We supply crop-protection equipment to farm dealers and spraying contractors. They ask for an agricultural spraying drone for steep, wet and small fields, to sell beside our tractor sprayers.

1. It carries 40 litres (40 kg) of liquid and hovers for at least 7 minutes with a full tank.
2. Peak thrust is at least 1.5 times the full take-off weight.
3. If one motor stops with the tank full, it can still make a controlled landing.
4. It sprays up to 20 L/min over a swath of at least 7 m. The pilot sets droplet size in flight, and droplets must reach the lower leaves.
5. The pilot knows the liquid left to within 1 litre.
6. With rotors turning it stays inside a 3.5 × 3.5 m pad.
7. For the road it packs into 1.5 × 1.1 × 1.1 m. One person makes it ready in two minutes without tools, and it refuses to start if anything that folds is not locked.
8. Two people lift it. Mass with battery and empty tank: 65 kg at most.
9. It takes our existing battery: 52.2 V, 30 Ah, 12.1 kg, body 280 × 150 × 268 mm. The pack has a handle on top, a 70 mm guide groove down each end, and contacts facing down under a 49 mm overhang along one long side. It is swapped from above without tools.
10. It follows the ground, senses obstacles ahead and behind, and works at dusk.
11. It withstands fertiliser, pesticides, dust and a daily hose-down, at 0 to 45 °C.
12. We need 5,000 a year, at a unit cost of no more than €9,000 without the battery.

Materials, processes and suppliers are yours to propose.

## Design

## From 40 litres to newtons

I budget 53.2 kg with battery, so take-off is 93.2 kg, or 914 N. A first sum of parts and wiring comes nearer 57 kg, still to be weighed. The thrust reserve asks for 1,370 N. The worst case for an arm is peak thrust, 410 N upward at its rotor axis.

## How many rotors, on how many arms

| Layout on a 3.5 m pad | For | Against |
|---|---|---|
| Four arms, four rotors | Fewest parts | Twice the torque per motor; one failure loses a corner |
| Eight arms, eight 0.97 m rotors | 5.9 m² of disc, no rotor in another's wash | Eight hinges and latches to buy and pack |
| Four arms, a pair of rotors above and below each | 5.9 m² of disc, a spare rotor at each corner | The lower rotor works in the upper one's wash |

The third wins on cost and folded size. The rotors are 1,372 mm across, 240 mm apart in a pair. Four pairs give 4 × 410 = 1,640 N.

With one motor out, that arm could keep about 205 N, but only for about a second. So the flight control idles the diagonal arm's rotor that turns against the lost one, which keeps yaw in balance, and loads the other six alike: at 57 kg plus the liquid, 97 × 9.81 / 6 = 159 N, at 8.3 × 159 / 114 = 11.6 N m.

The price of this disc area is a tip gap of only about 14 mm between the front and rear lower rotors.

## What turns, and what it needs

| Axis | Needed | Available |
|---|---|---|
| Rotor | 8.3 N m at 1,490 rpm, full hover (estimate) | 10 N m rated, 15 peak |
| Pump | 10 L/min × 3.3 bar = 55 W, 0.044 N m at 12,000 rpm before losses | 0.15 N m |
| Spray disc | 5 L/min flung at 51 m/s: 0.15 N m at 14,000 rpm | 0.08 N m rated, 0.2 peak |
| Camera tilt | 60 g at 25 mm: 0.015 N m | 0.03 N m |

Geared rotors would allow smaller motors but put eight reducers in the spray. I drive directly with outer-rotor motors. Each runs in two sealed 6805 bearings, their centres 31 mm apart. The magnets turn the blades through the bell, so the hollow shaft carries no drive torque.

Carbon lay-up blades would be lighter, but 80,000 a year don't fit the cost aim. I mould them solid in carbon-filled nylon, up to 6.9 mm thick outside the 9 mm root eye. In the cheaper glass-filled grade their estimated flutter speed would be 2,040 rpm, only 2% above the 2,000 rpm at peak torque. The carbon-filled grade is stiffer, which raises that speed; by how much is to be tested. The motors are rated to 2,100 rpm, so the controllers cap their speed at 2,000 rpm.

## Arms that must pass each other

The hinges on one side are 664 mm apart and the arms are 700 and 725 mm long, so folded arms must overlap. On upright pins they would collide. I lean the pins 10.5° in front and 15.5° behind: the front arms fold down, the rear arms up and over.

Peak thrust gives 410 N × 0.725 m = 297 N m at a rear hinge, about 250 N m after the arm's own weight. The closing face's upper edge takes the push. The lower knuckle pulls with 3.6 kN at 52 mm and the latch with 2.2 kN at 34 mm. From knuckle to ear the 8 mm pin bends by at most 3,600 N × 8 mm = 29 N m, or about 570 MPa, so it is of grade 12.9 steel.

A threaded collar could be left half tight. A lever that passes centre shuts in one movement, and an eccentric bush sets its pull.

The arm is a 45 × 41 mm carbon tube. At its lock-screw hole, with no help from the bond, stress is 410 N × 607 mm / 2,360 mm³ = 105 MPa on the section left. The hole's edge sees about three times that, so the supplier must show that the lay-up stands it. Aluminium of the same size would add about 0.75 kg over four arms.

## Carrying and weighing the liquid

Two extruded side beams, 20 × 70 mm and 880 mm long, and two cross beams surround the tank. A welded frame would need jigs and straightening; these bolt together, and one side beam serves both sides.

A float misreads in a tilted tank, so the tank rests on three 50 kg load cells. Rotational moulding suits its shape and needs a cheaper tool than blow moulding at 5,000 a year. The battery slides between two guides behind the tank.

## Getting droplets into the leaves

Fixed nozzles tie droplet size to flow. Spinning discs set it by speed. One hangs under each rotor pair, so the downwash carries the spray. Two centrifugal pumps are driven by magnets through a closed wall, so they need no shaft seal.

## Pieces and how they are made

| Pieces | Material | Process and its demands |
|---|---|---|
| Beams, nose rails | 6061-T6 | Extruded; screw ports and ribs in the section |
| Hinge blocks, arm roots, motor mounts and bases, board carrier | A380 | Die-cast with draft; fits and faces machined, on the carrier only holes |
| Rotor bells, blade clamps | 6061-T6 | Forged, drilled; bells turned |
| Latch levers | 42CrMo4 | Forged, hardened, toe ground |
| Rotor shafts | Stainless 303 | Turned, seat ground |
| Landing hoops | 6061-T6 tube, 22 × 2 mm | Bent in one plane |
| Blades | PA6-CF30 | Moulded |
| Fans, lances, cradles | PA6-GF30 | Moulded |
| Spray discs | Acetal | Moulded in two layers, welded |
| Nose and rear shells | ASA | Moulded, 2.2 mm wall |
| Tank | HDPE | Rotation-moulded, 3 mm wall, rounded creases |

Stators, magnet rings, arm tubes, bearings, radars, cameras, valves and flowmeter are bought.

## Power and hoses

A power board under the rear deck feeds the rear arms and two trunks. Each trunk carries 54 A in the hover, and 570 / 4 = 142 A for a second at peak, to the nose, which feeds the front arms. Leads and an 8 mm hose cross each hinge with slack and run inside the tube. Finned speed controllers sit in pairs beside it.

## Assembly and service

1. Bolt the frame to the landing gear.
2. Hang the arms, with motors fitted, and add the latches.
3. Fit boards, nose sides, then the tank with its pumps.
4. Fit controllers, lower blades, lances and pod covers.
5. Close the shells; fit upper blades and battery.

Two screws release the front cover. The tank's electrics leave through one plug.

## Check against the brief

| Need | Verdict |
|---|---|
| 1. 40 L, 7 min | Met by calculation at 53.2 kg: 216 A × 0.12 h = 25.9 of 30 Ah. At 57 kg it takes about 27.5 Ah, which leaves little for landing; to be tested |
| 2. Thrust 1.5 | The rotors reach it by calculation for about a second: 1.79; 1.72 if it weighs 57 kg. That the current path carries it isn't shown. It then draws about 570 A through a 300 A battery connector, to be tested together with the battery's own contacts and fuse; the controllers cap the current at what all three stand. Thrust 1.5 at 57 kg still takes 570 × (1.5 / 1.72)^1.5 = 464 A, so they must stand at least that: the header needs a proven pulse rating or a larger size, and the buyer must say what the battery stands |
| 3. Motor out | To be tested: six motors must hold 11.6 N m, over their rated 10, until landing. How long they can must first be worked out from their heating; if the descent takes longer, they must be stronger |
| 4. Spray | Flow, swath and reach into the lower leaves to be tested. Finest droplets at 20 L/min missed: rated disc torque allows full speed only to about 10 L/min. The disc motors must be rated for 0.15 N m, 220 W each, plus what seal and air drag take on test, with housings, leads and fuses to match |
| 5. Within 1 L | To be tested |
| 6. Pad | Met: 3.17 × 2.78 m |
| 7. Packing, locking | Size met in the layout, about 1.31 × 0.95 × 0.92 m, with loose foam holders for the blades. Time to be tested. Locking missed in part: the switch sees a closed arm, not a closed lever, and no switch senses the folding blades. A switch must also see each lever shut; its place on the arm root and its lead across the hinge have to be worked out. A slow first spin bars take-off if the flight control feels the shake of a folded blade, to be tested |
| 8. 65 kg | Met: 53 to 57 kg |
| 9. Battery | Body and 49 mm overhang fit the layout, and the pack lifts out upward. Guide fit not shown: the guides are 70 mm wide, like the groove, and must be narrower. The groove's depth, sprung catch and contact pattern are assumed; the buyer has to confirm them |
| 10. Sensing | Two radars, cameras and lamps fitted; to be tested |
| 11. Environment | To be tested: motor windings are open to the air, so varnish must be written into their order, and the mount covers most of the motors' air holes, which counts at 45 °C; if they run too hot, it needs openings there. The power board is open to the hose from below and needs a cover |
| 12. Cost | Not costed. Four arms, moulded blades, castings and the shared beam serve it |

Other weak spots are blade flutter and the 14 mm tip gap. The blades' carbon-filled grade costs more than a glass-filled one and must still be tested for flutter. The hinges must move apart by as much as arms and blades sway on test; beams and packed length grow. The battery's switch is the only isolator; there is no stop button on board. The remote halts the rotors. Whether that is enough stays open until a risk assessment; if not, a button must be added.

The model that follows doesn't have the lever switches, the stronger disc motors, the narrower battery guides, the power board's cover, the varnish in the motors' order or the hinges moved apart. Each of them holds up its release, and so do the risk assessment and the tests of flutter, peak current, motor loss and first spin.

design.py (build123d, millimetres) builds the pieces and their assembly, and ends with product, the parts list, where each made piece names the folder of its shop programs. Part 1 of 4:

FILE: design.py
"""Crop-spraying drone: four folding arms, eight coaxial rotors, 40 litre tank, four spinning-disc lances."""

import math
from collections import defaultdict, namedtuple
from contextlib import suppress
from functools import cache

from build123d import *


# Airframe. Body pieces are drawn in the frame's coordinates: origin midway between the side beams, nose toward -y.
FRAME_HEIGHT, FRAME_PITCH = 534, 2
HINGE_X, FRONT_HINGE_Y, REAR_HINGE_Y = 255, -313, 351  # middle of the faces on which the arms close
FRONT_SWEEP, REAR_SWEEP = 34, 28
FRONT_ARM, REAR_ARM = 700, 725  # hinge face to rotor axis
POD_CANT = 4
TUBE_D, TUBE_WALL = 45, 2
DRAFT, DIE_DRAFT, FORGE_DRAFT, STEEL_DRAFT = 1, 1.5, 3, 5
PITCH = {2.5: 0.45, 3: 0.5, 4: 0.7, 5: 0.8, 6: 1, 8: 1.25}  # ISO 261 coarse
CLEAR = {2.5: 2.9, 3: 3.4, 4: 4.5, 5: 5.5, 6: 6.6, 8: 9}  # ISO 273 medium
PILOT = 2.3  # for 2.9 mm thread-forming screws

# Rotor pod. Pod pieces are drawn about the crossing of arm and rotor axis, x outward along the arm.
MOUNT_HALF, MOUNT_END_R, MOUNT_WAIST_R, MOUNT_FLAT, MOUNT_WAIST, MOUNT_PLATE, MOUNT_WALL = 48, 48, 40, 38, 29, 7, 4.5
BULKHEAD_X, SOCKET_END, SOCKET_D, TUBE_STOP = -25, -76, 54, -32
TUBE_SEAT = TUBE_D + 0.2  # bond line
STOCK = 0.6  # left on cast faces that are machined
MOTOR_BOLT_R, SPIGOT_D, SPIGOT_H = 28, 42, 2
POD_LOCK_X, POD_LOCK_Z = -56, 28.5
MOUNT_WINDOW = (-20, 14, -13, 13)
MOUNT_LATTICE = [[(-19, 18), (-19, 36), (-5, 27)], [(17, 18), (17, 36), (3, 27)], [(-12, 17), (10, 17), (-1, 24)]]
BARREL_SCREW = (18, 43)

# Motor
STATOR_D, STATOR_H, STATOR_BORE, STATOR_Z, SLOTS, POLES = 100, 33, 74, 60, 36, 42  # bore, slots and poles
MOTOR_D, YOKE_BORE, AIR_GAP, YOKE_Z = 112, 108, 1, 58
BEARING_BORE, BEARING_D, BEARING_W, BEARING_Z = 25, 37, 7, (55, 86)  # 6805, sealed on both sides
BEARING_SEAT = BEARING_D - 0.02  # N7
BASE_R, BASE_TOP, TOWER_TOP, TOWER_BORE, CARRIER_TOP = 54, 51, 93, 34, 84
VENT_R, VENT_D, LEAD_SLEEVE_END = 45, 11.5, 46
BELL_Z, BELL_TOP, BELL_R, BELL_LIP, BELL_VENT_R = 100, 104, 57, 97, 33
POST_D, POST_TOP, HUB_TOP, HUB_FLOOR, HUB_BORE = 24, 114, 126, 112, 34.5
SHAFT_BORE, SHAFT_HEAD_D, SHAFT_FOOT, SHAFT_TOP = 22, 28, 52, 116
CLIP_GROOVE_D, CLIP_GROOVE_W, CLIP_T = 23.9, 1.3, 1.2  # DIN 471, 25 mm
FAN_D, FAN_TOP, FAN_T, FAN_VANES, FAN_SCREW_R = 132, 111, 2, 24, 48
FAN_SCREW_HOLE, FAN_POST_PLAY = 3.6, 1  # ISO 273 coarse; round the forged posts
WASHER_T, CLAMP_T, CLAMP_HOLE = 1.5, 6, 23
BLADE_SLEEVE_D, BLADE_BORE, WASHER_FREE = 12, 12.3, 1.7  # the bolt clamps the sleeve, which sets the washers' squeeze

# Barrel cover and speed controllers
BARREL_R, BARREL_BAND, BARREL_RIM_R, BARREL_HALF, BARREL_WALL = 73, 28, 60, 68, 2
SNOUT = (-85, 31, 53)  # end, half height, half width
ESC_X, ESC_HALF, ESC_Y, ESC_BACK, ESC_WALL = (-188, -80), 26, 27, 49, 2.2
ESC_FINS, ESC_FIN_PITCH, ESC_FIN_H, ESC_FIRST_FIN = 16, 5, 6, -103
ESC_EARS, ESC_EAR_Z, ESC_EAR_T = (-95, -174), 29.5, 6
ESC_BOARD, ESC_BOARD_X, ESC_BOARD_Y, ESC_SCREWS = (98, 44), -134, 44.8, (-104, -174)
GLAND_HALF, GLAND_H, GLAND_T, GLAND_HOLE, GLAND_Z = 19, 15, 3, 9.5, 10
BOARD_T = 1.6

# Lance and atomizer
SPINDLE_D, SPINDLE_WALL, SPINDLE_TOP, SPINDLE_END, SPINDLE_LOCK_Z = 20, 1.5, -33, -184, -37
PIPE_D, PIPE_WALL, PIPE_X, PIPE_TOP, PIPE_END, ELBOW_Z = 8, 1, 4, 4, -222, 10
NECK_D, NECK_TOP, COLLAR_D, COLLAR_H, COLLAR_SCREW_Z, COLLAR_RIBS = 34, -143, 40, 28, -156, 30
LANCE_HALF, LANCE_WALL, CRANK, LANCE_FOOT = 18, 2.2, -66, -286
LANCE_OUTLINE = [(20, -188), (-20, -188), (-86, -264), (-86, LANCE_FOOT), (-24, LANCE_FOOT), (-14, -228), (20, -228)]
LANCE_SCREWS = [(-22, -232), (-34, -274)]
SPIGOT_END, LANCE_SPIGOT_D, ATOMIZER_SCREW_Z = -302, 32, -294
VALVE_D, VALVE_TOP, VALVE_END, VALVE_NECK_D = 24, -210, -266, 14
ATOMIZER_D, ATOMIZER_END, GUARD_D, FEED_X, FEED_TOP = 37, -356, 66, 24, -344
DISC_D, DISC_Z, DISC_VANES = 70, -365, 24

# Arm hinge, drawn for the left front arm: origin in the closing face, x along the arm, y toward the fold.
BLOCK_HALF_W, BLOCK_HALF_H, BLOCK_WALL, BLOCK_BACK = 28, 34, 4, 7.5
FRONT_TILT, REAR_TILT = 10.5, 15.5  # of the pins: the front arms fold downward, the rear arms upward
HINGE_PIN, HINGE_PIN_D, EAR_R = (8, 39), 8, 10
EAR_Z, EAR_BACK, EAR_WALL, KNUCKLE_Z = (23, 30), -43, 5.5, (15, 21.9)
LATCH_WALL = 6.5  # behind the link's lugs
BLOCK_BOLTS, CABLE_HOLE = (18, 22), 30
SLEEVE_PORT = (-56, -21, -17, 17)
ROOT_LENGTH, ROOT_D, ROOT_FLANGE, ROOT_STOP, ROOT_LOCK_X = 132, 52, 7, 74, 118
LINK_PIN, CATCH_PIN, LEVER_PIN, LATCH_PIN_D = (6, -41), (36, -43), (51, -42), 6
LUG_Z, LINK_Z, LINK_EDGE, LINK_BACK = (7, 12), (13.2, 17.5), -34, -53
ECCENTRIC_D, ECCENTRICITY, ECCENTRIC_HEX, ECCENTRIC_SHOULDER = 10, 0.8, 12, 6.5  # the lever's bush sets the latch's pull
LEVER_BOLT = (LEVER_PIN[0], LEVER_PIN[1] - ECCENTRICITY)
LEVER_END, LEVER_HALF, KEEPER_W = 150, 6, 10

# Frame
BEAM_OUT, BEAM_W, BEAM_HALF, BEAM_ENDS, CROSS_W = 185, 20, 35, (-396, 484), 30
BEAM_IN, BEAM_MID = BEAM_OUT - BEAM_W, BEAM_OUT - BEAM_W / 2
FRONT_BEAM_Y, REAR_BEAM_Y, PORT_Z = -362, 450, 23
CRUSH_SLEEVES = {6: (8, 6.2, 18), 8: (10, 8.2, 18)}  # diameter, bore and length for M6 and M8
LEG_BOLTS, LEG_BOLT_X = {-1: [(175, -27), (175, 27)], 1: [(175, -27), (170, 28)]}, 135
CRADLE_Y, GUIDE_Y, CELL_Y, CELL_SCREW, DECK_SCREWS_Y, GUARD_SCREWS_Y, FITTING_Z = (-115, 138), 210, 40, 22, (304, 400), (-62, -8), 24
TRUNK_HOLE, CROSS_TAP_X, TAIL_SCREW_X = (95, 0, 24), 75, 55
RAIL_X, RAIL_Z, RAIL_W, RAIL_END = 115, 22, 16, -661
TOP_SCREWS_Y, SIDE_SCREWS_Y, CARRIER_SCREW_Y = (-408, -545), (-419, -530), -430
FRONT_SEAT, REAR_SEAT = (142, 44), (149, 65.5)  # of a folded arm, from the side beam
CRADLE_R, CRADLE_HALF, CRADLE_FOOT, LINER_R, LINER_HALF = 33, 12, 33, 27.6, 6
JAW_MOUTH, BEAD_X, BEAD_Z, BEAD_R, REAR_APPROACH = 11, 9.5, 26.4, 4.5, 10  # the rear arm rises into its cradle at this angle
GUIDE_X, GUIDE_HALF, GUIDE_Z = 135, 35, (-156, 60)
SOCKET_LENGTH, SOCKET_GRIP, SOCKET_FLANGE, SOCKET_BOLT = 112, 46, 7, 96
BAR_D, BAR_WALL, BAR_HEIGHTS, BAR_SHORT, TEE_LEAN, TEE_HALF, TEE_BRANCH, TEE_BAR_BOLT, TEE_LEG_BOLT = 18, 1.5, (203, 236), 15, 10.5, 25, 42, 32, 16
FOOT_LENGTH, FOOT_RIBS = 76, 5

# Radars
RADOME_D, RADOME_H, RADAR_BASE_H, RADAR_SCREW_R, RADAR_SEAT_Z = 96, 113, 22, 32, 93
HANGER_X, HANGER_DROP, HANGER_EYE = 70, 66, 30

# Nose. Facets are (point, bearing, elevation) and are mirrored to the right side.
SHELL_WALL, SHELL_SEAM, SEAM_GAP = 2.2, 38, 0.3
NOSE_TIP, NOSE_HALF, NOSE_BACK, CHIN_Y, CHIN_Z = -685, 155, -398, -552, -96
RADAR_Y, RADAR_Z, DECK_SLOPE = -490, 88, 2
NOSE_FACETS = [((0, RADAR_Y, RADAR_Z), -90, 90 - DECK_SLOPE), ((0, NOSE_TIP, 60), -90, 77), ((0, NOSE_TIP, 30), -90, 0), ((0, NOSE_TIP, 2), -90, -41),
               ((0, -535, -132), -45, -88), ((NOSE_HALF, NOSE_TIP, SHELL_SEAM), -6, -6), ((NOSE_HALF, NOSE_TIP, SHELL_SEAM), -6, 16),
               ((193, -300, SHELL_SEAM), 0, 10), ((0, -255, 96), 90, 48)]
NOSE_THROAT = ((0, -500, -132), 88, -48)
NOSE_RECESS = [((0, -560, 0), 90, 0), ((75, NOSE_TIP, 20), 22, 14), ((0, -760, 0), -90, 0), ((0, 0, 120), 0, 90), ((0, 0, -125), 0, -90)]
NOSE_PANEL = [((0, -652, 45), -90, 0), ((0, -652, 2), -90, -40), ((120, 0, 0), 0, 0), ((0, -450, 0), 90, 0), ((0, -652, 62), -90, 62), ((0, 0, -160), 0, -90)]
NOSE_EDGE = 9
COVER_SEAM = ((0, -590, 84), 13)  # a point of the front cover's joint, and its lean

# Tank
TANK_WALL, TANK_EDGE, TANK_SEAT = 3, 16, 52
TANK_FRONT, TANK_REAR, SUMP_Y, SUMP_Z = -380, 122, 68, -224
TANK_SHOULDER = [((0, 0, TANK_SEAT), 0, -90), ((190, 0, TANK_SEAT), 0, 2), ((190, -184, TANK_SEAT), -21, 2), ((165, -249, TANK_SEAT), -32, 2),
                 ((0, TANK_FRONT, TANK_SEAT), -90, 2), ((0, TANK_REAR, TANK_SEAT), 90, 2), ((190, 70, TANK_SEAT), 30, 2),
                 ((0, 0, 184), 0, 90), ((0, -225, 184), -90, 70), ((0, TANK_REAR, 140), 90, 45)]
TANK_HUMP = [((0, 0, 120), 0, -90), ((0, 0, 213), 0, 90), ((172, 0, 160), 0, 3), ((170, 0, 190), 0, 48), ((30, 0, 184), 180, 35),
             ((0, -110, 216), -90, 78), ((0, -215, 194), -90, 48), ((0, 55, 216), 90, 35), ((172, -170, 160), -38, 3), ((0, 90, 160), 90, 3)]
TANK_VALLEY = [((0, -370, 112), 90, -80), ((0, -215, 139), 90, -58), ((30, -215, 139), 6, -48), ((0, -460, 0), -90, 0), ((0, 0, 260), 0, 90)]
TANK_BELLY = [((0, 0, 95), 0, 90), ((147, 0, TANK_SEAT), 0, -2), ((143, 0, -60), 0, -7), ((147, -190, TANK_SEAT), -30, -2), ((0, -340, TANK_SEAT), -90, -2),
              ((0, SUMP_Y, SUMP_Z), 90, -2), ((0, -335, -185), -90, -76), ((0, 0, -272), 0, -90)]
TANK_FLUTE = [((130, 0, -60), 180, 7), ((200, 0, 0), 0, 0), ((130, -9, -60), -125, 4), ((130, 9, -60), 125, 4), ((130, 0, -75), 180, 50), ((0, 0, -300), 0, -90)]
TANK_FEET, TANK_FLUTES = [(167, 40), (-167, 40), (0, -354)], (-140, -60, 20)
FILLER = (102, -72)
FILLER_D, FILLER_FLOOR, FILLER_TOP = 100, 191, 214

# Rear shell
REAR_FRONT, REAR_BACK, REAR_TOP = 292, 518, 116
REAR_FACETS = [((0, 0, REAR_TOP), 0, 90), ((196, 0, SHELL_SEAM), 0, 8), ((196, 385, SHELL_SEAM), 7, 8), ((0, REAR_FRONT, SHELL_SEAM), -90, 3),
               ((0, REAR_BACK, SHELL_SEAM), 90, 4), ((0, REAR_BACK, 98), 90, 55), ((190, 300, 66), -20, 56), ((0, 0, -40), 0, -90)]
REAR_RECESSES = [[((0, 200, 0), -90, 0), ((0, 340, SHELL_SEAM), 90, -3), ((66, 0, SHELL_SEAM), 0, -3), ((0, 0, 200), 0, 90), ((0, 0, -80), 0, -90)],  # for the battery's plug
                 [((0, 320, 0), -90, 0), ((0, 600, 0), 90, 0), ((50, 0, 106), 0, -45), ((0, 0, 200), 0, 90), ((0, 0, 106), 0, -90)]]

# Landing gear. The hoop's corners are (y, height above the floor).
LEG_D, LEG_WALL, LEG_BEND, LEG_SPLAY, HALF_TRACK, FOOT_D = 22, 2, 44, 11, 278, 36
HOOP = [(-370, 96), (-288, 18), (-138, 18), (-44, 94), (276, 94), (412, 18), (556, 18), (614, 104)]

# Blade stations: radius, chord, blade angle, thickness, share of the chord ahead of the pivot line, rise
ROTOR_D, PIVOT_R, BLADE_Z, BLADE_ROOT_T, BLADE_ROOT_D = 1372, 36, 120, 9, 32
BLADE_STATIONS = [(44, 24, 0, 6.7, 0.5, 0), (60, 28, 1, 6.7, 0.5, 0), (88, 42, 9, 6.8, 0.46, 0), (125, 62, 16, 6.9, 0.42, 0), (175, 77, 16, 6.9, 0.4, 0.5), (240, 81, 15, 6.9, 0.38, 1.5),
                  (330, 77, 13, 6.8, 0.38, 4.5), (430, 67, 11, 6.6, 0.38, 7.5), (530, 55, 9, 5.6, 0.38, 12), (620, 44, 8, 3.8, 0.37, 17), (ROTOR_D / 2, 33, 7, 2.5, 0.3, 20)]

# What the nose carries
LAMP_Z, LAMP_PITCH, LAMP_D, BEZEL = 33, 36, 20, (72, 46, 5)
CHIN_CAMERA, CHIN_CAMERA_D, CHIN_CAMERA_W, CHIN_SCREW_X, CHIN_SCREW_Z = (118, -590, -122), 46, 58, 12, -114
GIMBAL, CAMERA_D = (-584, -143), 50
VISION_Y, VISION_X, VISION_TOP, VISION_SCREW_X = -566, 60, 75, 30
BOOT_AT, SLEEVE_D, SLEEVE_BORE, SLEEVE_ENDS = (-508, -26), 28, 21, ((198, -466, -22), (206, -326, -1))
CARRIER_Y, BOARD_Y = -440, -450
DISTRIBUTION_BOARD, DISTRIBUTION_Z, DISTRIBUTION_SCREWS = (260, 66), -36, [(x, z) for x in (-125, 0, 125) for z in (-28, 28)]
TRUNK_PADS, TRUNK_PAD_PITCH, TRUNK_PAD_HOLE = (72, 14), 9, 4.4
MODULE_BOARD, MODULE_AT, MODULE_SCREWS, COVER_SCREWS = (98, 66), (52, 39), [(-44, -28), (44, -28)], [(-44, 15), (44, 15)]

# Rear bay
DECK_Y, DECK_T, DECK_BOSS = (296, 412), 3, (95, 306)
HEADER_PINS, HEADER_PIN_D = [(5.5 * i, 4.6 * j) for i in range(-6, 7) if i for j in (-1, 0, 1)], 2
POWER_BOARD, POWER_T, POWER_Y, POWER_Z, POWER_SCREWS = (300, 124), 2.4, 364, 29, [(x, y) for x in (-140, -60, 60, 140) for y in (-40, 40)]
ANTENNA_AT, ANTENNA_SEAT, ANTENNA_D, ANTENNA_H = (158, 332), 108, 48, 42
BATTERY, BATTERY_Z, CONNECTOR_Y, CONNECTOR_TOP, CONNECTOR_SCREW_X = (280, 150, 268), -151, 316, 68, 48

# Pumps, on the sump's rear wall
PUMP_X, VOLUTE_D, VOLUTE_H, OUTLET_X, OUTLET_Z, OUTLET_END, PUMP_SCREW_R, INLET_D = 50, 46, 20, 15, 12, 46, 30.5, 20
CAN_FLANGE, CAN_BORE, CAN_TOP, SPACER_TOP, THRUST_Z = 3.5, 28, 44, 58, 11
CAP_D, CAP_SKIRT, GASKET_T = 112, 14, 2

# Bought parts
CAP_HEADS = {3: (5.5, 3, 2.5), 4: (7, 4, 3), 5: (8.5, 5, 4), 6: (10, 6, 5), 8: (13, 8, 6)}  # ISO 4762: diameter, height, key
BUTTON_HEADS = {3: (5.7, 1.65, 2), 4: (7.6, 2.2, 2.5), 5: (9.5, 2.75, 3), 6: (10.5, 3.3, 4), 8: (14, 4.4, 5)}  # ISO 7380
PAN_HEADS = {2.9: (5.5, 2.4), 4.8: (9.1, 4)}
NUTS = {3: (5.5, 4), 4: (7, 5), 5: (8, 6.2), 6: (10, 7)}
INNER_RING_D, BUSH_D, BUSH_LENGTH, BUSH_FLANGE = 28.8, 10, 7.5, 15
SHOULDER_SCREWS = {6: (5, 9.5, 10, 4.5, 3), 8: (6, 11, 13, 5.5, 4)}  # ISO 7379: thread, its length, head, its height, key
CATCH_PIN_LENGTH, PUMP_PIN_LENGTH = 24, 35
PUMP_BUSH_SEAT, PUMP_BUSH_PRESS, PUMP_BUSH_FLANGE, PUMP_BUSH_Z = 7, 0.1, 1.5, (THRUST_Z + 1, 35.5)
HOSE_D, ELBOW_REACH, BARB_THREAD, BARB_H = 8, 17, 12, 14
SPIN_MOTOR_D, SPIN_MOTOR_H, PUMP_MOTOR_D, PUMP_MOTOR_H = 28, 42, 42, 44
CELL_REACH, CELL_H = 8, 12
METER = (-80, 80, 48, 92, 2, 36)  # on the sump's wall
METER_OUTLETS, METER_PORT = (60, 80), 12
LIP_HALF, LIP_END, LIP_Z, CATCH_Z, CATCH_TRAVEL = 60, 334, 50, 56, 4
RADIO, RADIO_Z, RADIO_SCREWS = (90, 14, 30), 55, [(-36, -7), (36, -7)]
MARKER_AT, REAR_VENT_AT = (-636, 26), (96, 34)
MOUNT_SIZE, MOUNT_H = 19, 4.5
GROMMETS_AT, GROMMET_W, GROMMET_HOLES = (1, 118), 8, {"arm": (-2, 13.6), "latch": (7.5, 1.8)}  # along the cable sleeve; height and diameter

ARMS = {"front left": (1, -1), "front right": (-1, -1), "rear left": (1, 1), "rear right": (-1, 1)}  # side, end
ROTOR_ANGLES = {"front left": (21, 18), "front right": (91, 152), "rear left": (97, 149), "rear right": (101, 100)}  # upper and lower, from the arm
FOLD, LINK_SWING, LEVER_SWING, LEVER_FREE, BLADE_FOLD, CAMERA_TILT = {-1: 124.5, 1: 118}, 33.5, 92, 40, 105, (-15, 90)
BLADES_TOGETHER, STOWED = 90, {-1: (185, 180), 1: (180, 158)}  # where the folded blades of the upper and lower rotor point, from the arm
TUCKED = {**STOWED, 1: (180, 176)}  # once the arms lie in their cradles; the loose foam holders that keep the blades so on the road are left out
CAP_PITCH, CAP_TURNS = 3, 4
SENSOR_Y, TRUNK_Z, HOSE_Z = -14, 9, -11
BEAM_TIES = [(y, z) for y in (-205, -95, 15, 155) for z in (TRUNK_Z, HOSE_Z)] + [(258, HOSE_Z)]

# Electrics
BATTERY_VOLTS, HOVER_AMPS = 52.2, 27  # a motor's current in the hover, tank full
LANCE_PLUG, SPRAYER_PLUG = (30, 0, -36), (-100, 81, -30)
BUS = ["+12V", "GND", "CANH", "CANL"]
CODES = {"front left": "FL", "front right": "FR", "rear left": "RL", "rear right": "RR"}
PLUGS = {  # nets from pin 1 on
    "controller": ["VBAT", "GND", "CANH", "CANL"], "motor": ["U", "V", "W"],
    "left trunk": ["VBAT", "GND", "CANH", "CANL", "LATCH", "SPIN_RL", "OPEN_RL", "PUMP_L", "FLOW_L"],
    "right trunk": ["VBAT", "GND", "WEIGH_CLK", "WEIGHT", "LEVEL", "SPIN_RR", "OPEN_RR", "PUMP_R", "FLOW_R"],
    **{f"{name} arm": ["CANH", "CANL", "CANH", "CANL", "VAUX", "GND", f"SPIN_{code}", "+12V", f"VALVE_{code}", None] for name, code in CODES.items()},
    "latch": ["LATCH", "GND"], "lamp": ["+12V", "LAMP_RETURN", None], "cell": ["+3V3", "GND", "CELL_P", "CELL_N"], "sensor": BUS, "video": [*BUS, "VIDEO_P", "VIDEO_N"],
    "avionics": [*BUS, "LAMPS", "LATCH"],
    "spray": [*BUS, *(f"{line}_{code}" for line in ("SPIN", "OPEN") for code in CODES.values()), "PUMP_L", "PUMP_R", "FLOW_L", "FLOW_R", "LEVEL", "WEIGH_CLK", "WEIGHT"],
    "sprayer": ["VPUMP", "GND", "PUMP_L", "VPUMP", "GND", "PUMP_R", "+12V", "GND", "FLOW_L", "FLOW_R", "LEVEL"],
}


# ---------------------------------------------------------------- features that all pieces use

X, Y, Z = Vector(1, 0, 0), Vector(0, 1, 0), Vector(0, 0, 1)
CUT, KEEP, BOTH = Mode.SUBTRACT, Mode.INTERSECT, (1, -1)
Bore = namedtuple("Bore", "at along d depth how", defaults=["drill"])  # how: drill, tap, ream or flat


def sin(angle):
    return math.sin(math.radians(angle))


def cos(angle):
    return math.cos(math.radians(angle))


def tan(angle):
    return math.tan(math.radians(angle))


def level(z):
    """Sketch plane (x, y) at height z."""
    return Plane.XY.offset(z)


def front(y):
    """Sketch plane (x, z) at y."""
    return Plane.XZ.offset(-y)


def flank(x):
    """Sketch plane (y, z) at x."""
    return Plane.YZ.offset(x)


def ring_of(count, radius, start=0):
    return [(radius * cos(start + k * 360 / count), radius * sin(start + k * 360 / count)) for k in range(count)]


def corners(u, v):
    return [(u, v), (-u, v), (-u, -v), (u, -v)]


def outline(points, plane=Plane.XY, radius=0):
    """Sketch: a polygon, its corners rounded."""
    with BuildSketch(plane) as sketch:
        with BuildLine():
            Polyline(*points, close=True)
        make_face()
        if radius:
            fillet(sketch.vertices(), radius)
    return sketch.sketch.face()


def window(u0, u1, v0, v1, plane=Plane.XY, radius=0):
    """Sketch: a rectangle between limits."""
    return outline([(u0, v0), (u1, v0), (u1, v1), (u0, v1)], plane, radius)


def eye(centre, radius, foot, plane=Plane.XY):
    """Sketch: a lug, round about centre, with tangents to the ends of its foot (anticlockwise)."""
    def touch(point, side):
        u, v = point[0] - centre[0], point[1] - centre[1]
        return math.degrees(math.atan2(v, u) + side * math.acos(radius / math.hypot(u, v)))

    start = touch(foot[-1], 1)
    span = (touch(foot[0], -1) - start) % 360
    arc = [(centre[0] + radius * cos(start + span * k / 2), centre[1] + radius * sin(start + span * k / 2)) for k in range(3)]
    with BuildSketch(plane) as sketch:
        with BuildLine():
            Polyline(arc[2], *foot, arc[0])
            ThreePointArc(*arc)
        make_face()
    return sketch.sketch.face()


def pad(face, way, draft=0, mode=Mode.ADD):
    """Extrudes a sketch by the vector way, narrowing by the draft."""
    face = face if face.normal_at().dot(way) > 0 else -face
    return extrude(face, way.length, taper=draft, mode=mode)


def turned(profile, at=(0, 0, 0), along=Z, mode=Mode.ADD, radius=0):
    """Revolves a profile of (radius, height) about an axis."""
    base = Plane(at, z_dir=along)
    section = Plane(at, x_dir=base.x_dir, z_dir=-base.y_dir)
    return revolve(outline(profile, section, radius), Axis(at, along), mode=mode)


def boss(at, along, d, height, draft=0, mode=Mode.ADD):
    """A round boss, or with CUT a cored hole, of diameter d at its root."""
    return turned([(0, 0), (d / 2, 0), (d / 2 - height * tan(draft), height), (0, height)], at, along, mode)


def sleeve(at, along, d, bore, height, mode=Mode.ADD):
    return turned([(bore / 2, 0), (d / 2, 0), (d / 2, height), (bore / 2, height)], at, along, mode)


def block(x0, x1, y0, y1, z0, z1, mode=Mode.ADD, radius=0):
    return pad(window(x0, x1, y0, y1, level(z0), radius), Z * (z1 - z0), mode=mode)


def spare_depth(hole):
    """How much deeper than its thread a tapped hole is drilled."""
    return 2 * PITCH[hole.d]


def drill(holes):
    """Cuts machined holes; threads are plain, at the major diameter."""
    cutters = []
    for hole in holes:
        r = hole.d / 2
        if hole.how == "tap":
            core, end = r - PITCH[hole.d] / 2, hole.depth + spare_depth(hole)
            tip = [(core, hole.depth), (core, end), (0, end + 0.6 * core)]
        else:
            tip = [(0, hole.depth + (0 if hole.how == "flat" else 0.6 * r))]
        cutters.append(turned([(0, 0), (r, 0), (r, hole.depth), *tip], hole.at, hole.along, Mode.PRIVATE))
    add(cutters, mode=CUT)


def faceted(facets, inset, radius, symmetric=True):
    """A convex body trimmed by planes (point, bearing of the normal from +x, its elevation), its edges rounded."""
    with BuildPart() as body:
        Box(1600, 1600, 1600)
        for (x, y, z), bearing, rise in facets:
            for side in BOTH if symmetric and abs(cos(bearing) * cos(rise)) > 1e-6 else (1,):
                normal = Vector(side * cos(bearing) * cos(rise), sin(bearing) * cos(rise), sin(rise))
                split(bisect_by=Plane(Vector(side * x, y, z) - normal * radius, z_dir=normal), keep=Keep.BOTTOM)
        offset(amount=radius - inset, kind=Kind.ARC)
    return body.part


def mirrored(part, plane):
    with BuildPart() as other:
        add(part.mirror(plane))
    return other.part


WELL_FLOOR = 2.5


def screw_well(seat, out, d, within):
    """A tube from a shell's wall down to seat, with a screw of diameter d at its floor."""
    head = 1.9 * d + 0.6
    add(boss(seat, out, head + 2.6, 120, -DRAFT, Mode.PRIVATE) & within)
    turned([(0, 0), (CLEAR[d] / 2, 0), (CLEAR[d] / 2, WELL_FLOOR), (head / 2, WELL_FLOOR), (head / 2 + 120 * tan(DRAFT), 120), (0, 120)], seat, out, CUT)


# ---------------------------------------------------------------- rotor pod

MOTOR_BOLTS = ring_of(4, MOTOR_BOLT_R, 45)
MOUNT_HOLES = [*(Bore((x, y, s * MOUNT_HALF), -s * Z, 5, 9.5, "tap") for x, y in MOTOR_BOLTS for s in BOTH),
               *(Bore((BARREL_SCREW[0], s * MOUNT_FLAT, t * BARREL_SCREW[1]), -s * Y, 3, 8, "tap") for s, t in corners(1, 1)),
               *(Bore((POD_LOCK_X, 0, s * (POD_LOCK_Z + 0.1)), -s * Z, 5, 8.5, "tap") for s in BOTH),
               Bore((14.5, 0, SPINDLE_LOCK_Z), -X, 4, 7, "tap")]


def mount_windows(side):
    lattice = [outline([(x, up * z) for x, z in points], front(side * 25), 1.5) for points in MOUNT_LATTICE for up in BOTH]
    return [pad(face, Y * side * 22, -2, Mode.PRIVATE) for face in (window(*MOUNT_WINDOW, front(side * 21), 5), *lattice)]


def spindle_cores():
    """The pilot of the spindle's seat, and the pocket that cores out the rib round it."""
    foot = -MOUNT_HALF - 2
    return [boss((0, 0, foot), Z, SPINDLE_D - 0.5, 14.5, 2, Mode.PRIVATE), pad(window(-25, -12, -10, 10, level(foot), 2), Z * 13, 3, Mode.PRIVATE)]


@cache
def mount_casting():
    """An hourglass cage, open outward, with the tube's socket on its bulkhead."""
    top, under = MOUNT_HALF + 1.1, MOUNT_HALF - MOUNT_PLATE
    half = [(MOUNT_FLAT, -top), (MOUNT_FLAT, -under), (MOUNT_WAIST, 0), (MOUNT_FLAT, under), (MOUNT_FLAT, top)]
    room = [(MOUNT_FLAT - MOUNT_WALL, -under - 1), (MOUNT_WAIST - MOUNT_WALL, 0), (MOUNT_FLAT - MOUNT_WALL, under + 1)]
    with BuildPart() as mount:
        for side in BOTH:
            pad(outline(half + [(-y, -z) for y, z in half], flank(0)), X * side * 50, DRAFT)
        turned([(0, -top - 1), (MOUNT_END_R, -top - 1), (MOUNT_END_R, 2 - under), (MOUNT_WAIST_R, -2), (MOUNT_WAIST_R, 2), (MOUNT_END_R, under - 2), (MOUNT_END_R, top + 1), (0, top + 1)], mode=KEEP)
        pad(outline(room + [(-y, -z) for y, z in room], flank(BULKHEAD_X), 2), X * 80, -DRAFT, CUT)
        pad(window(-50, 50, -under - 2, under + 2, flank(BULKHEAD_X - 4), 2), X * -30, -DIE_DRAFT, CUT)
        pad(outline([(-13, SPINDLE_TOP), (13, SPINDLE_TOP), (13.5, -44), (-13.5, -44)], flank(BULKHEAD_X - 1)), X * (15.5 - BULKHEAD_X), DRAFT)
        boss((BULKHEAD_X - 3, 0, 0), -X, SOCKET_D + 0.7, BULKHEAD_X - 3 - SOCKET_END, 0.7)
        pad(window(-5.6, 5.6, -POD_LOCK_Z - 0.3, POD_LOCK_Z + 0.3, flank(BULKHEAD_X - 3)), X * (POD_LOCK_X - BULKHEAD_X - 4), 0.7)
        turned([(0, SOCKET_END), (TUBE_D / 2 - 0.2, SOCKET_END), (TUBE_D / 2 - 1, TUBE_STOP - STOCK), (20, TUBE_STOP - STOCK), (19.7, BULKHEAD_X), (0, BULKHEAD_X)], along=X, mode=CUT)
        add(mount_windows(1) + mount_windows(-1) + spindle_cores(), mode=CUT)
    return mount.part


def make_motor_mount():
    with BuildPart() as mount:
        add(mount_casting())
        for side in BOTH:
            boss(Z * side * MOUNT_HALF, Z * side, 120, 3, mode=CUT)
            boss(Z * side * MOUNT_HALF, -Z * side, SPIGOT_D, SPIGOT_H + 0.2, mode=CUT)
        boss(X * TUBE_STOP, -X, TUBE_SEAT, 50, mode=CUT)
        boss(Z * -MOUNT_HALF, Z, SPINDLE_D + 0.05, 20, mode=CUT)
        drill(MOUNT_HOLES)
    return mount.part


BASE_HOLES = [Bore((x, y, BASE_TOP), -Z, CLEAR[5], 4) for x, y in MOTOR_BOLTS]


@cache
def base_casting():
    """Flange, stator carrier and bearing tower."""
    foot, seat, carrier = MOUNT_HALF - STOCK, BEARING_D / 2 - 0.4, STATOR_BORE / 2 + 0.3
    low, high = BEARING_Z[0] + BEARING_W - STOCK, BEARING_Z[1] + STOCK
    with BuildPart() as base:
        turned([(seat, foot - SPIGOT_H), (SPIGOT_D / 2 + 0.4, foot - SPIGOT_H), (SPIGOT_D / 2 + 0.6, foot), (BASE_R + 0.2, foot), (BASE_R - 0.1, 55), (BASE_R - 2, 55), (BASE_R - 2.3, BASE_TOP),
                (carrier + 1.4, BASE_TOP), (carrier + 1.1, STATOR_Z + STOCK), (carrier + 0.5, STATOR_Z + STOCK), (carrier, CARRIER_TOP), (35.4, CARRIER_TOP), (34.4, BASE_TOP),
                (21.8, BASE_TOP), (21, TOWER_TOP), (seat, TOWER_TOP), (seat - 0.3, high), (16.7, high), (16, low), (seat - 0.5, low)])
        for x, y in ring_of(8, VENT_R):
            boss((x, y, foot), Z, VENT_D + 0.4, BASE_TOP - foot, 3, CUT)
    return base.part


def make_motor_base():
    foot, seat, low = MOUNT_HALF - SPIGOT_H, BEARING_SEAT / 2, BEARING_Z[0] + BEARING_W
    with BuildPart() as base:
        add(base_casting())
        turned([(0, 40), (60, 40), (60, MOUNT_HALF), (SPIGOT_D / 2 - 0.03, MOUNT_HALF), (SPIGOT_D / 2 - 0.03, foot + 0.4), (SPIGOT_D / 2 - 0.43, foot), (seat, foot), (seat, low), (TOWER_BORE / 2, low),
                (TOWER_BORE / 2, BEARING_Z[1]), (seat, BEARING_Z[1]), (seat, TOWER_TOP - 0.4), (seat + 0.9, TOWER_TOP + 0.5), (0, TOWER_TOP + 0.5)], mode=CUT)
        sleeve(Z * foot, Z, 120, 2 * BASE_R - 0.6, 9.5, CUT)
        sleeve(Z * STATOR_Z, Z, 90, STATOR_BORE - 0.06, 30, CUT)
        drill(BASE_HOLES)
    return base.part


BELL_HOLES = [*(Bore((s * PIVOT_R, 0, POST_TOP), -Z, 8, 17, "tap") for s in BOTH), *(Bore((0, s * FAN_SCREW_R, BELL_TOP), -Z, 3, 5.5, "tap") for s in BOTH)]


@cache
def bell_forging():
    lip = YOKE_BORE / 2
    with BuildPart() as bell:
        turned([(11.5, TOWER_TOP - 1), (16, TOWER_TOP - 1), (17, BELL_Z), (lip - 3.4, BELL_Z), (lip - 3, BELL_LIP), (lip + 0.8, BELL_LIP), (lip + 1, BELL_Z - 1), (BELL_R, BELL_Z - 1), (BELL_R - 0.4, BELL_TOP),
                (20.4, BELL_TOP), (18.9, HUB_TOP + 1), (15.5, HUB_TOP + 1), (13.8, HUB_FLOOR + 1), (11.5, HUB_FLOOR + 1), (10.4, BELL_Z - 1)])
        for side in BOTH:
            boss((side * PIVOT_R, 0, BELL_TOP), Z, POST_D, POST_TOP + 1 - BELL_TOP, FORGE_DRAFT)
            pad(window(side * 17, side * 28, -5, 5, level(BELL_TOP)), Z * 4.8, FORGE_DRAFT)
        for x, y in ring_of(8, BELL_VENT_R):  # a key reaches the motor's screws through them
            if abs(y) > 1:
                boss((x, y, BELL_TOP), -Z, 18, BELL_TOP - BELL_Z, 5, CUT)
    return bell.part


def make_rotor_bell():
    with BuildPart() as bell:
        add(bell_forging())
        turned([(0, 90), (18, 90), (18, TOWER_TOP + 1), (14.3, TOWER_TOP + 1), (14.3, TOWER_TOP), (BEARING_BORE / 2 + 0.4, TOWER_TOP), (BEARING_BORE / 2, TOWER_TOP + 0.4), (BEARING_BORE / 2, HUB_FLOOR),
                (HUB_BORE / 2, HUB_FLOOR), (HUB_BORE / 2, HUB_TOP), (22, HUB_TOP), (22, POST_TOP), (52, POST_TOP), (52, 135), (0, 135)], mode=CUT)
        sleeve(Z * BELL_Z, -Z, 120, YOKE_BORE - 0.06, 5, CUT)
        drill(BELL_HOLES)
    return bell.part


SHAFT_R = BEARING_BORE / 2 + 0.008


def make_rotor_shaft():
    with BuildPart() as shaft:
        turned([(SHAFT_BORE / 2, SHAFT_FOOT), (SHAFT_HEAD_D / 2, SHAFT_FOOT), (SHAFT_HEAD_D / 2, BEARING_Z[0]), (SHAFT_R, BEARING_Z[0]), (SHAFT_R, SHAFT_TOP - 0.5), (SHAFT_R - 0.5, SHAFT_TOP), (SHAFT_BORE / 2, SHAFT_TOP)])
        sleeve(Z * HUB_FLOOR, Z, 30, CLIP_GROOVE_D, CLIP_GROOVE_W, CUT)
    return shaft.part


def make_fan_disc():
    under = FAN_TOP - FAN_T
    with BuildPart() as fan:
        boss(Z * under, Z, FAN_D, FAN_T, 3)
        vane = pad(window(52, FAN_D / 2 - 0.5, -0.8, 0.8, level(under)), Z * (BELL_TOP - under), DRAFT, Mode.PRIVATE)
        with PolarLocations(0, FAN_VANES, 7.5):
            add(vane)
        boss(Z * under, Z, 41.5, FAN_T, -3, CUT)
        for side in BOTH:
            boss((side * PIVOT_R, 0, under), Z, POST_D + FAN_POST_PLAY, FAN_T, -3, CUT)
            boss((0, side * FAN_SCREW_R, under), -Z, 7, under - BELL_TOP, DRAFT)
            boss((0, side * FAN_SCREW_R, BELL_TOP), Z, FAN_SCREW_HOLE, 10, -0.6, CUT)
    return fan.part


CLAMP_HOLES = [Bore((s * PIVOT_R, 0, HUB_TOP + CLAMP_T), -Z, 8.2, CLAMP_T + 1) for s in BOTH]


@cache
def clamp_forging():
    with BuildPart() as clamp:
        with BuildSketch(level(HUB_TOP)):
            Polygon((-PIVOT_R - 11, -9), (0, -21), (PIVOT_R + 11, -9), (PIVOT_R + 11, 9), (0, 21), (-PIVOT_R - 11, 9), align=None)
            fillet(vertices().filter_by(lambda v: abs(v.X) > 1), 9)
            fillet(vertices().filter_by(lambda v: abs(v.X) < 1), 24)
        extrude(amount=CLAMP_T, taper=5)
        boss(Z * HUB_TOP, Z, CLAMP_HOLE, CLAMP_T, -7, CUT)
    return clamp.part


def make_blade_clamp():
    with BuildPart() as clamp:
        add(clamp_forging())
        drill(CLAMP_HOLES)
    return clamp.part


def camber_point(station, share, hand):
    """Point (y, z) of a blade section's mean line, share of the chord behind the leading edge."""
    _, chord, angle, _, ahead, rise = station
    y = (ahead - share) * chord
    return hand * y, rise + y * tan(angle) + min(angle, 12) * 0.012 * chord * share * (1 - share)


def blade_section(station, hand):
    """An aerofoil with a blunt trailing edge, which becomes oval at the root."""
    thickness, foil = station[3], min(1, (station[0] - BLADE_STATIONS[0][0]) / 80)
    shares = (1, 0.9, 0.7, 0.5, 0.3, 0.14, 0.04)

    def half(s):
        return 0.5 * s + (thickness - 0.5) * (foil * 0.81 * s ** (1 / 3) * (1 - s**3) ** 3 + (1 - foil) * math.sqrt(s * (1 - s)))

    mean = [camber_point(station, s, hand) for s in shares]
    upper, lower = ([(y, z + side * half(s)) for (y, z), s in zip(mean, shares)] for side in BOTH)
    points = [Vector(station[0], *p) for p in (*upper, camber_point(station, 0, hand), *lower[::-1])]
    return Face(Wire([Edge.make_spline(points, parameters=[*(-math.sqrt(s) for s in shares), 0, *(math.sqrt(s) for s in shares[::-1])]), Edge.make_line(points[-1], points[0])]))


def blade_root():
    """The eye on the pivot's sleeve, with a flat for the gate."""
    r, eye_r, half = BLADE_ROOT_D / 2, BLADE_BORE / 2, BLADE_ROOT_T / 2
    return turned([(eye_r, -half), (r - 0.3, -half), (r, 0), (r - 0.3, half), (eye_r, half), (eye_r - 0.05, 0)], X * PIVOT_R, mode=Mode.PRIVATE).split(flank(PIVOT_R - r + 0.3))


def blade_cores():
    """Shallow pockets from below that thin the eye's wall."""
    return [boss((PIVOT_R + x, y, -BLADE_ROOT_T / 2), Z, 4.6, 3.5, 2, Mode.PRIVATE) for x, y in ring_of(12, 12.2)]


def blade(hand):
    """Solid, and thick enough to keep its angle against the air's twist."""
    with BuildPart() as wing:
        loft([blade_section(station, hand) for station in BLADE_STATIONS])
        add(blade_root())
        add(blade_cores(), mode=CUT)
    return wing.part


def make_blade_ccw():
    return blade(1)


def make_blade_cw():
    return blade(-1)


def barrel_skin(inset=0):
    with BuildPart() as skin:
        rim, top = BARREL_RIM_R - inset * 1.45, BARREL_HALF + inset
        turned([(0, -top), (rim, -top), (BARREL_R - inset, -BARREL_BAND), (BARREL_R - inset, BARREL_BAND), (rim, top), (0, top)])
        fillet(skin.edges().filter_by(GeomType.CIRCLE).filter_by(lambda e: abs(e.arc_center.Z) < BARREL_BAND + 1), 8 - inset)
        snout = pad(window(SNOUT[0] - 40 * inset, -30, inset - SNOUT[1], SNOUT[1] - inset, front(-1)), Y * (SNOUT[2] + 1 - inset), DRAFT, Mode.PRIVATE).solid()
        add(snout.fillet(5 - inset, snout.edges().filter_by(Axis.X).group_by(Axis.Y)[-1]))
    return skin.part


def make_barrel_half():
    with BuildPart() as barrel:
        add(barrel_skin())
        add(barrel_skin(BARREL_WALL), mode=CUT)
        split(bisect_by=front(0.1), keep=Keep.BOTTOM)
        for side in BOTH:
            screw_well((BARREL_SCREW[0], MOUNT_FLAT - 0.25, side * BARREL_SCREW[1]), Y, 3, barrel_skin(1))
    return barrel.part


ESC_BOLTS = [(x, s * ESC_EAR_Z) for x in ESC_EARS for s in BOTH]
ESC_HOLES = [*(Bore((x, ESC_Y, z), Y, CLEAR[4], 7) if z > 0 else Bore((x, ESC_Y, z), Y, 4, 7.5, "tap") for x, z in ESC_BOLTS),
             *(Bore((x, ESC_BOARD_Y, 0), Y, 3, 5.5, "tap") for x in ESC_SCREWS), Bore((ESC_X[0], 39, 0), X, 6, 4)]


@cache
def controller_casting():
    depth = ESC_BACK - ESC_Y
    with BuildPart() as case:
        pad(window(*ESC_X, -ESC_HALF, ESC_HALF, front(ESC_Y), 4), Y * depth, DIE_DRAFT)
        for k in range(ESC_FINS):
            x = ESC_FIRST_FIN - k * ESC_FIN_PITCH
            pad(window(x - 1, x + 1, 1.5 - ESC_HALF, ESC_HALF - 1.5, front(ESC_BACK)), Y * ESC_FIN_H, 3)
        for x, z in ESC_BOLTS:
            boss((x, ESC_Y, z), Y, 11, ESC_EAR_T, 2)
        pad(window(ESC_X[0] + ESC_WALL, ESC_X[1] - ESC_WALL, ESC_WALL - ESC_HALF, ESC_HALF - ESC_WALL, front(ESC_Y), 2), Y * (depth - ESC_WALL), 2, CUT)
        pad(window(ESC_X[1] - 5, ESC_X[1] + 2, -GLAND_HALF, GLAND_HALF, front(ESC_Y)), Y * GLAND_H, 3, CUT)
        for x in ESC_SCREWS:
            boss((x, ESC_BACK - 1, 0), -Y, 7.5, ESC_BACK - 1 - ESC_BOARD_Y, 3)
            boss((x, ESC_BACK, 0), Y, 10, ESC_FIN_H - 1, 3)
    return case.part


def make_controller_case():
    with BuildPart() as case:
        add(controller_casting())
        drill(ESC_HOLES)
    return case.part


def make_controller_saddle():
    """The controller's lid; a pair of them grips the arm tube, each with a peg in its wall."""
    with BuildPart() as saddle:
        pad(window(*ESC_X, -ESC_HALF, ESC_HALF, front(ESC_Y), 4), Y * -2, DRAFT)
        for x in ESC_EARS:
            pad(window(x - 1.2, x + 1.2, -ESC_EAR_Z, ESC_EAR_Z, front(ESC_Y - 2)), Y * -21, DRAFT)
        boss(X * ESC_X[0], X, TUBE_D, 120, mode=CUT)
        boss((ESC_BOARD_X, ESC_Y - 2, 0), -Y, 4, 4.3, DRAFT)
        for x, z in ESC_BOLTS:
            boss((x, ESC_Y, z), -Y, 9, ESC_Y - 0.4, DRAFT)
            boss((x, 0, z), Y, CLEAR[4], ESC_Y, -0.6, CUT)
    return saddle.part


def make_controller_gland():
    with BuildPart() as gland:
        narrow = GLAND_HALF - GLAND_H * tan(3)
        pad(outline([(ESC_Y, -GLAND_HALF), (ESC_Y + GLAND_H, -narrow), (ESC_Y + GLAND_H, narrow), (ESC_Y, GLAND_HALF)], flank(ESC_X[1])), X * -GLAND_T)
        for side in BOTH:
            boss((ESC_X[1], ESC_Y + GLAND_H / 2, side * GLAND_Z), -X, GLAND_HOLE, GLAND_T, mode=CUT)
    return gland.part


def make_controller_lens():
    """Covers the arm light at the controller's inner end."""
    with BuildPart() as lens:
        pad(window(1.5, 22, -24, 24, radius=4), Z * 12, 4)
        fillet(lens.edges().group_by(Axis.Z)[-1], 2.5)
        pad(window(3.3, 20.2, -22.2, 22.2, radius=2.2), Z * 10.2, 4, CUT)
    return lens.part


# ---------------------------------------------------------------- lance and atomizer

SPINDLE_HOLES = [Bore((SPINDLE_D / 2, 0, SPINDLE_LOCK_Z), -X, 3, 2.5), *(Bore((0, s * SPINDLE_D / 2, COLLAR_SCREW_Z), -s * Y, 3, 2.5) for s in BOTH)]


def make_lance_spindle():
    with BuildPart() as spindle:
        sleeve(Z * SPINDLE_END, Z, SPINDLE_D, SPINDLE_D - 2 * SPINDLE_WALL, SPINDLE_TOP - SPINDLE_END)
        drill(SPINDLE_HOLES)
    return spindle.part


def make_feed_pipe():
    with BuildPart() as pipe:
        sleeve(Z * PIPE_END, Z, PIPE_D, PIPE_D - 2 * PIPE_WALL, PIPE_TOP - PIPE_END)
    return pipe.part


def lance_half(screwed_into):
    """Half of the cranked lance; the screws pass through one half into the other."""
    with BuildPart() as lance:
        face = outline(LANCE_OUTLINE, front(0), 6)
        pad(face, Y * LANCE_HALF, 2)
        chamfer(lance.edges().group_by(Axis.Y)[-1], 2.5)
        turned([(0, NECK_TOP), (SPINDLE_D / 2 + 1, NECK_TOP), (NECK_D / 2, NECK_TOP - 0.2), (NECK_D / 2, -192), (0, -192)])
        boss((CRANK, 0, SPIGOT_END), Z, LANCE_SPIGOT_D, LANCE_FOOT + 3 - SPIGOT_END)
        pad(Face(face.outer_wire().offset_2d(-LANCE_WALL)), Y * (LANCE_HALF - LANCE_WALL), 2, CUT)
        inside, grip = NECK_D / 2 - LANCE_WALL, SPINDLE_D / 2 + 0.05
        turned([(0, NECK_TOP), (grip, NECK_TOP), (grip, NECK_TOP - 2), (inside, NECK_TOP - 2.3), (inside, SPINDLE_END + 4.3), (grip, SPINDLE_END + 4), (grip, SPINDLE_END + 2), (inside, SPINDLE_END + 1.7), (inside, -195), (0, -195)], mode=CUT)
        boss((CRANK, 0, SPIGOT_END), Z, LANCE_SPIGOT_D - 2 * LANCE_WALL, LANCE_FOOT + 6 - SPIGOT_END, mode=CUT)
        boss((PIPE_X, 0, -232), Z, VALVE_NECK_D, 10, mode=CUT)
        split(bisect_by=front(0), keep=Keep.BOTTOM)
        boss((0, inside + 1, COLLAR_SCREW_Z), -Y, 7.5, inside + 1 - grip, DRAFT)
        boss((0, 0, COLLAR_SCREW_Z), Y, PILOT, 20, mode=CUT)
        boss((CRANK, LANCE_SPIGOT_D / 2 - 1, ATOMIZER_SCREW_Z), -Y, 6.5, 7, DRAFT)
        boss((CRANK, 0, ATOMIZER_SCREW_Z), Y, PILOT, 20, mode=CUT)
        for x, z in LANCE_SCREWS:
            if screwed_into:
                boss((x, 0, z), Y, 6, LANCE_HALF - 1, -DRAFT)
                boss((x, 0, z), Y, PILOT + 0.1, 15, 0.6, CUT)
            else:
                boss((x, 0, z), Y, 10, LANCE_HALF - 1, -DRAFT)
                boss((x, 0, z), Y, 3.2, 3, mode=CUT)
                boss((x, 2.5, z), Y, 6.6, LANCE_HALF, -DRAFT, CUT)
    return lance.part


def make_lance_shell():
    return mirrored(lance_half(True), Plane.XZ)


def make_lance_lid():
    return lance_half(False)


COLLAR_HOLES = [Bore((0, s * COLLAR_D / 2, COLLAR_SCREW_Z), -s * Y, CLEAR[3], 4) for s in BOTH]

@cache
def collar_moulding():
    foot = NECK_TOP + 2 - COLLAR_H
    with BuildPart() as collar:
        boss(Z * foot, Z, COLLAR_D - 1, COLLAR_H, 0.6)
        for x, y in ring_of(COLLAR_RIBS, COLLAR_D / 2 - 0.8):
            if abs(x) > 4.5:
                boss((x, y, foot), Z, 2.4, COLLAR_H - 2, 0.6)
        boss(Z * foot, Z, NECK_D + 1, COLLAR_H - 2, 0.55, CUT)
        boss(Z * NECK_TOP, Z, SPINDLE_D + 0.4, 2, -3, CUT)
    return collar.part


def make_lance_collar():
    with BuildPart() as collar:
        add(collar_moulding())
        drill(COLLAR_HOLES)
    return collar.part


ATOMIZER_HOLES = [*(Bore((0, s * ATOMIZER_D / 2, ATOMIZER_SCREW_Z), -s * Y, 3.2, 4) for s in BOTH), Bore((FEED_X, 0, ATOMIZER_END), Z, 6, FEED_TOP - ATOMIZER_END + 2, "tap")]
ATOMIZER_FLOOR = ATOMIZER_END + 4


@cache
def atomizer_moulding():
    """Motor cup with the guard over the disc and the boss for the hose barb."""
    mouth = LANCE_SPIGOT_D / 2 + 0.25
    with BuildPart() as cup:
        turned([(5, ATOMIZER_END), (GUARD_D / 2, ATOMIZER_END), (GUARD_D / 2 - 0.2, ATOMIZER_END + 2.5), (ATOMIZER_D / 2 + 0.5, ATOMIZER_END + 2.5), (ATOMIZER_D / 2 - 0.2, LANCE_FOOT),
                (mouth, LANCE_FOOT), (mouth - 0.7, ATOMIZER_FLOOR), (5, ATOMIZER_FLOOR)])
        boss((FEED_X, 0, ATOMIZER_END + 2), Z, 12.4, FEED_TOP - ATOMIZER_END - 2, DRAFT)
        boss((FEED_X, 0, ATOMIZER_END), Z, 4.8, 13, 0.6, CUT)
        for side in BOTH:
            boss((0, side * 9.5, ATOMIZER_END), Z, CLEAR[3], 5, 1, CUT)
    return cup.part


def make_atomizer_housing():
    with BuildPart() as cup:
        add(atomizer_moulding())
        drill(ATOMIZER_HOLES)
    return cup.part


def make_spray_disc():
    with BuildPart() as disc:
        boss(Z * DISC_Z, Z, DISC_D, 2, 3)
        boss(Z * (DISC_Z + 2), Z, 9, 4, DRAFT)
        vane = pad(window(22, DISC_D / 2 - 0.6, -0.6, 0.6, level(DISC_Z + 2)), Z * 3, 2, Mode.PRIVATE)
        with PolarLocations(0, DISC_VANES):
            add(vane)
        with BuildSketch(level(DISC_Z)):
            Circle(2.05)
            split(bisect_by=Plane.YZ.offset(1.55), keep=Keep.BOTTOM)  # flat of the motor's shaft
        extrude(amount=6, mode=CUT)
    return disc.part


def make_disc_ring():
    with BuildPart() as ring:
        turned([(27, 0), (DISC_D / 2, 0), (DISC_D / 2 - 0.1, 1.5), (27.1, 2)], Z * (DISC_Z + 5))
    return ring.part


# ---------------------------------------------------------------- arm hinge and latch

def tilted(tilt):
    """The plane square to the hinge's pin."""
    return Plane(Rot(0, -tilt, 0))


def pin_hole(tilt, d, half):
    return Bore(tilted(tilt).from_local_coords((*HINGE_PIN, half)), -tilted(tilt).z_dir, d, 2 * half + 3, "ream")


def lug(face, z0, z1, y_tip, plane=Plane.XY):
    """A lug between two heights on a plane; it thickens from its tip toward the die's parting at y = 0."""
    grow = abs(y_tip) * tan(0.7)
    prism = pad(face.moved(Pos(0, 0, z0 - 3)), Z * (z1 - z0 + 6), mode=Mode.PRIVATE)
    wedge = pad(outline([(0, z0 - grow), (1.1 * y_tip, z0 + grow / 10), (1.1 * y_tip, z1 - grow / 10), (0, z1 + grow)], flank(-100)), X * 200, mode=Mode.PRIVATE)
    add(plane.location * (prism & wedge))


def ear_outline(z, tilt):
    """Sketch: an ear at height z on the pin; its underside starts at the closing face's edge."""
    u = z * tan(tilt) - 1
    return eye(HINGE_PIN, EAR_R, [(-22, 45), (-32, 29), (-33, 0), (u - 1, 0), (u, BLOCK_HALF_W - 0.2)])


def knuckle_outline(z, tilt):
    u = z * tan(tilt) + ROOT_FLANGE / 2
    return eye(HINGE_PIN, EAR_R, [(u, BLOCK_HALF_W - 1), (u, 0), (34, 0)])


def link_lug_outline():
    return eye(LINK_PIN, 7, [(-1, -30), (-1, -26), (-21, -26), (-21, -29), (-13, -41)])


def pairs(heights):
    return [heights, (-heights[1], -heights[0])]


def closing_face(x, grow=0):
    """Sketch: the section of block and flange, drafted from the parting."""
    w, h = BLOCK_HALF_W + grow, BLOCK_HALF_H + grow
    edge = h - w * tan(DIE_DRAFT)
    half = [(-2.8, -h), (2.8, -h), (w - 3, -edge), (w, 3 - edge), (w, edge - 3), (w - 3, edge)]
    return outline(half + [(-y, -z) for y, z in half], flank(x))


def beam_face(sweep):
    """The side beam's outer face as the hinge sees it; z points out of the beam."""
    return Plane(X * -(HINGE_X - BEAM_OUT) / cos(sweep), x_dir=(-sin(sweep), cos(sweep), 0), z_dir=(cos(sweep), sin(sweep), 0))


def block_bolts(sweep):
    return [beam_face(sweep).from_local_coords((u - 3, v)) for u, v in corners(*BLOCK_BOLTS)]


def block_cable_hole(sweep):
    return beam_face(sweep).from_local_coords((-3, 0))


def block_holes(sweep, tilt):
    inward = beam_face(sweep).z_dir
    return [*(Bore(at, inward, 6, 11, "tap") for at in block_bolts(sweep)), Bore(block_cable_hole(sweep), inward, CABLE_HOLE, BLOCK_BACK + 1, "flat"),
            pin_hole(tilt, HINGE_PIN_D, EAR_Z[1]), Bore((*LINK_PIN, 13), -Z, LATCH_PIN_D, 29, "ream")]


def block_room(sweep):
    w, h = BLOCK_HALF_W - LATCH_WALL, BLOCK_HALF_H - BLOCK_WALL
    return pad(window(-w, BLOCK_HALF_W - EAR_WALL, -h, h, flank(2), 4), X * -130, DRAFT, Mode.PRIVATE).split(beam_face(sweep).offset(BLOCK_BACK), Keep.TOP)


@cache
def block_casting(sweep, tilt, port):
    back = beam_face(sweep)
    with BuildPart() as hinge:
        pad(closing_face(2), X * -130)
        pad(outline([(-140, -40), (0.2, -40), (0.9, 0), (0.2, 40), (-140, 40)], level(-50)), Z * 100, mode=KEEP)
        for z0, z1 in pairs(EAR_Z):
            lug(ear_outline((z0 + z1) / 2, tilt), z0 - 0.3, z1 + 0.3, HINGE_PIN[1] + EAR_R, tilted(tilt))
        for z0, z1 in pairs(LUG_Z):
            lug(link_lug_outline(), z0, z1, LINK_PIN[1] - 7)
        for up in BOTH:
            pad(outline([(30, up * 22), (30, up * 40), (17, up * 40)], flank(-130)), X * (130 + EAR_BACK), mode=CUT)
        split(bisect_by=back, keep=Keep.TOP)
        add(block_room(sweep), mode=CUT)
        if port:
            pad(window(*SLEEVE_PORT, front(-20), 12), Y * -12, -3, CUT)
    return hinge.part


def hinge_block(sweep, tilt, port):
    with BuildPart() as hinge:
        add(block_casting(sweep, tilt, port))
        block(0, 10, -BLOCK_HALF_W - 0.5, BLOCK_HALF_W + 0.5, -40, 40, CUT)
        for z0, z1 in ((-EAR_Z[0], EAR_Z[0]), *pairs((EAR_Z[1], EAR_Z[1] + 5))):
            pad(window(-40, 30, BLOCK_HALF_W + 0.5, 60, tilted(tilt).offset(z0)), tilted(tilt).z_dir * (z1 - z0), mode=CUT)
        drill(block_holes(sweep, tilt))
    return hinge.part


def make_front_hinge_block_left():
    return hinge_block(FRONT_SWEEP, FRONT_TILT, True)


def make_front_hinge_block_right():
    return mirrored(make_front_hinge_block_left(), Plane.XZ)


def make_rear_hinge_block_left():
    return hinge_block(REAR_SWEEP, REAR_TILT, False)


def make_rear_hinge_block_right():
    return mirrored(make_rear_hinge_block_left(), Plane.XZ)


def root_holes(tilt):
    return [pin_hole(tilt, BUSH_D, KNUCKLE_Z[1]), Bore((*CATCH_PIN, 13), -Z, LATCH_PIN_D - 0.03, 29, "ream"),
            *(Bore((ROOT_LOCK_X, 0, s * (ROOT_D / 2 + 2)), -s * Z, 5, 8, "tap") for s in BOTH)]
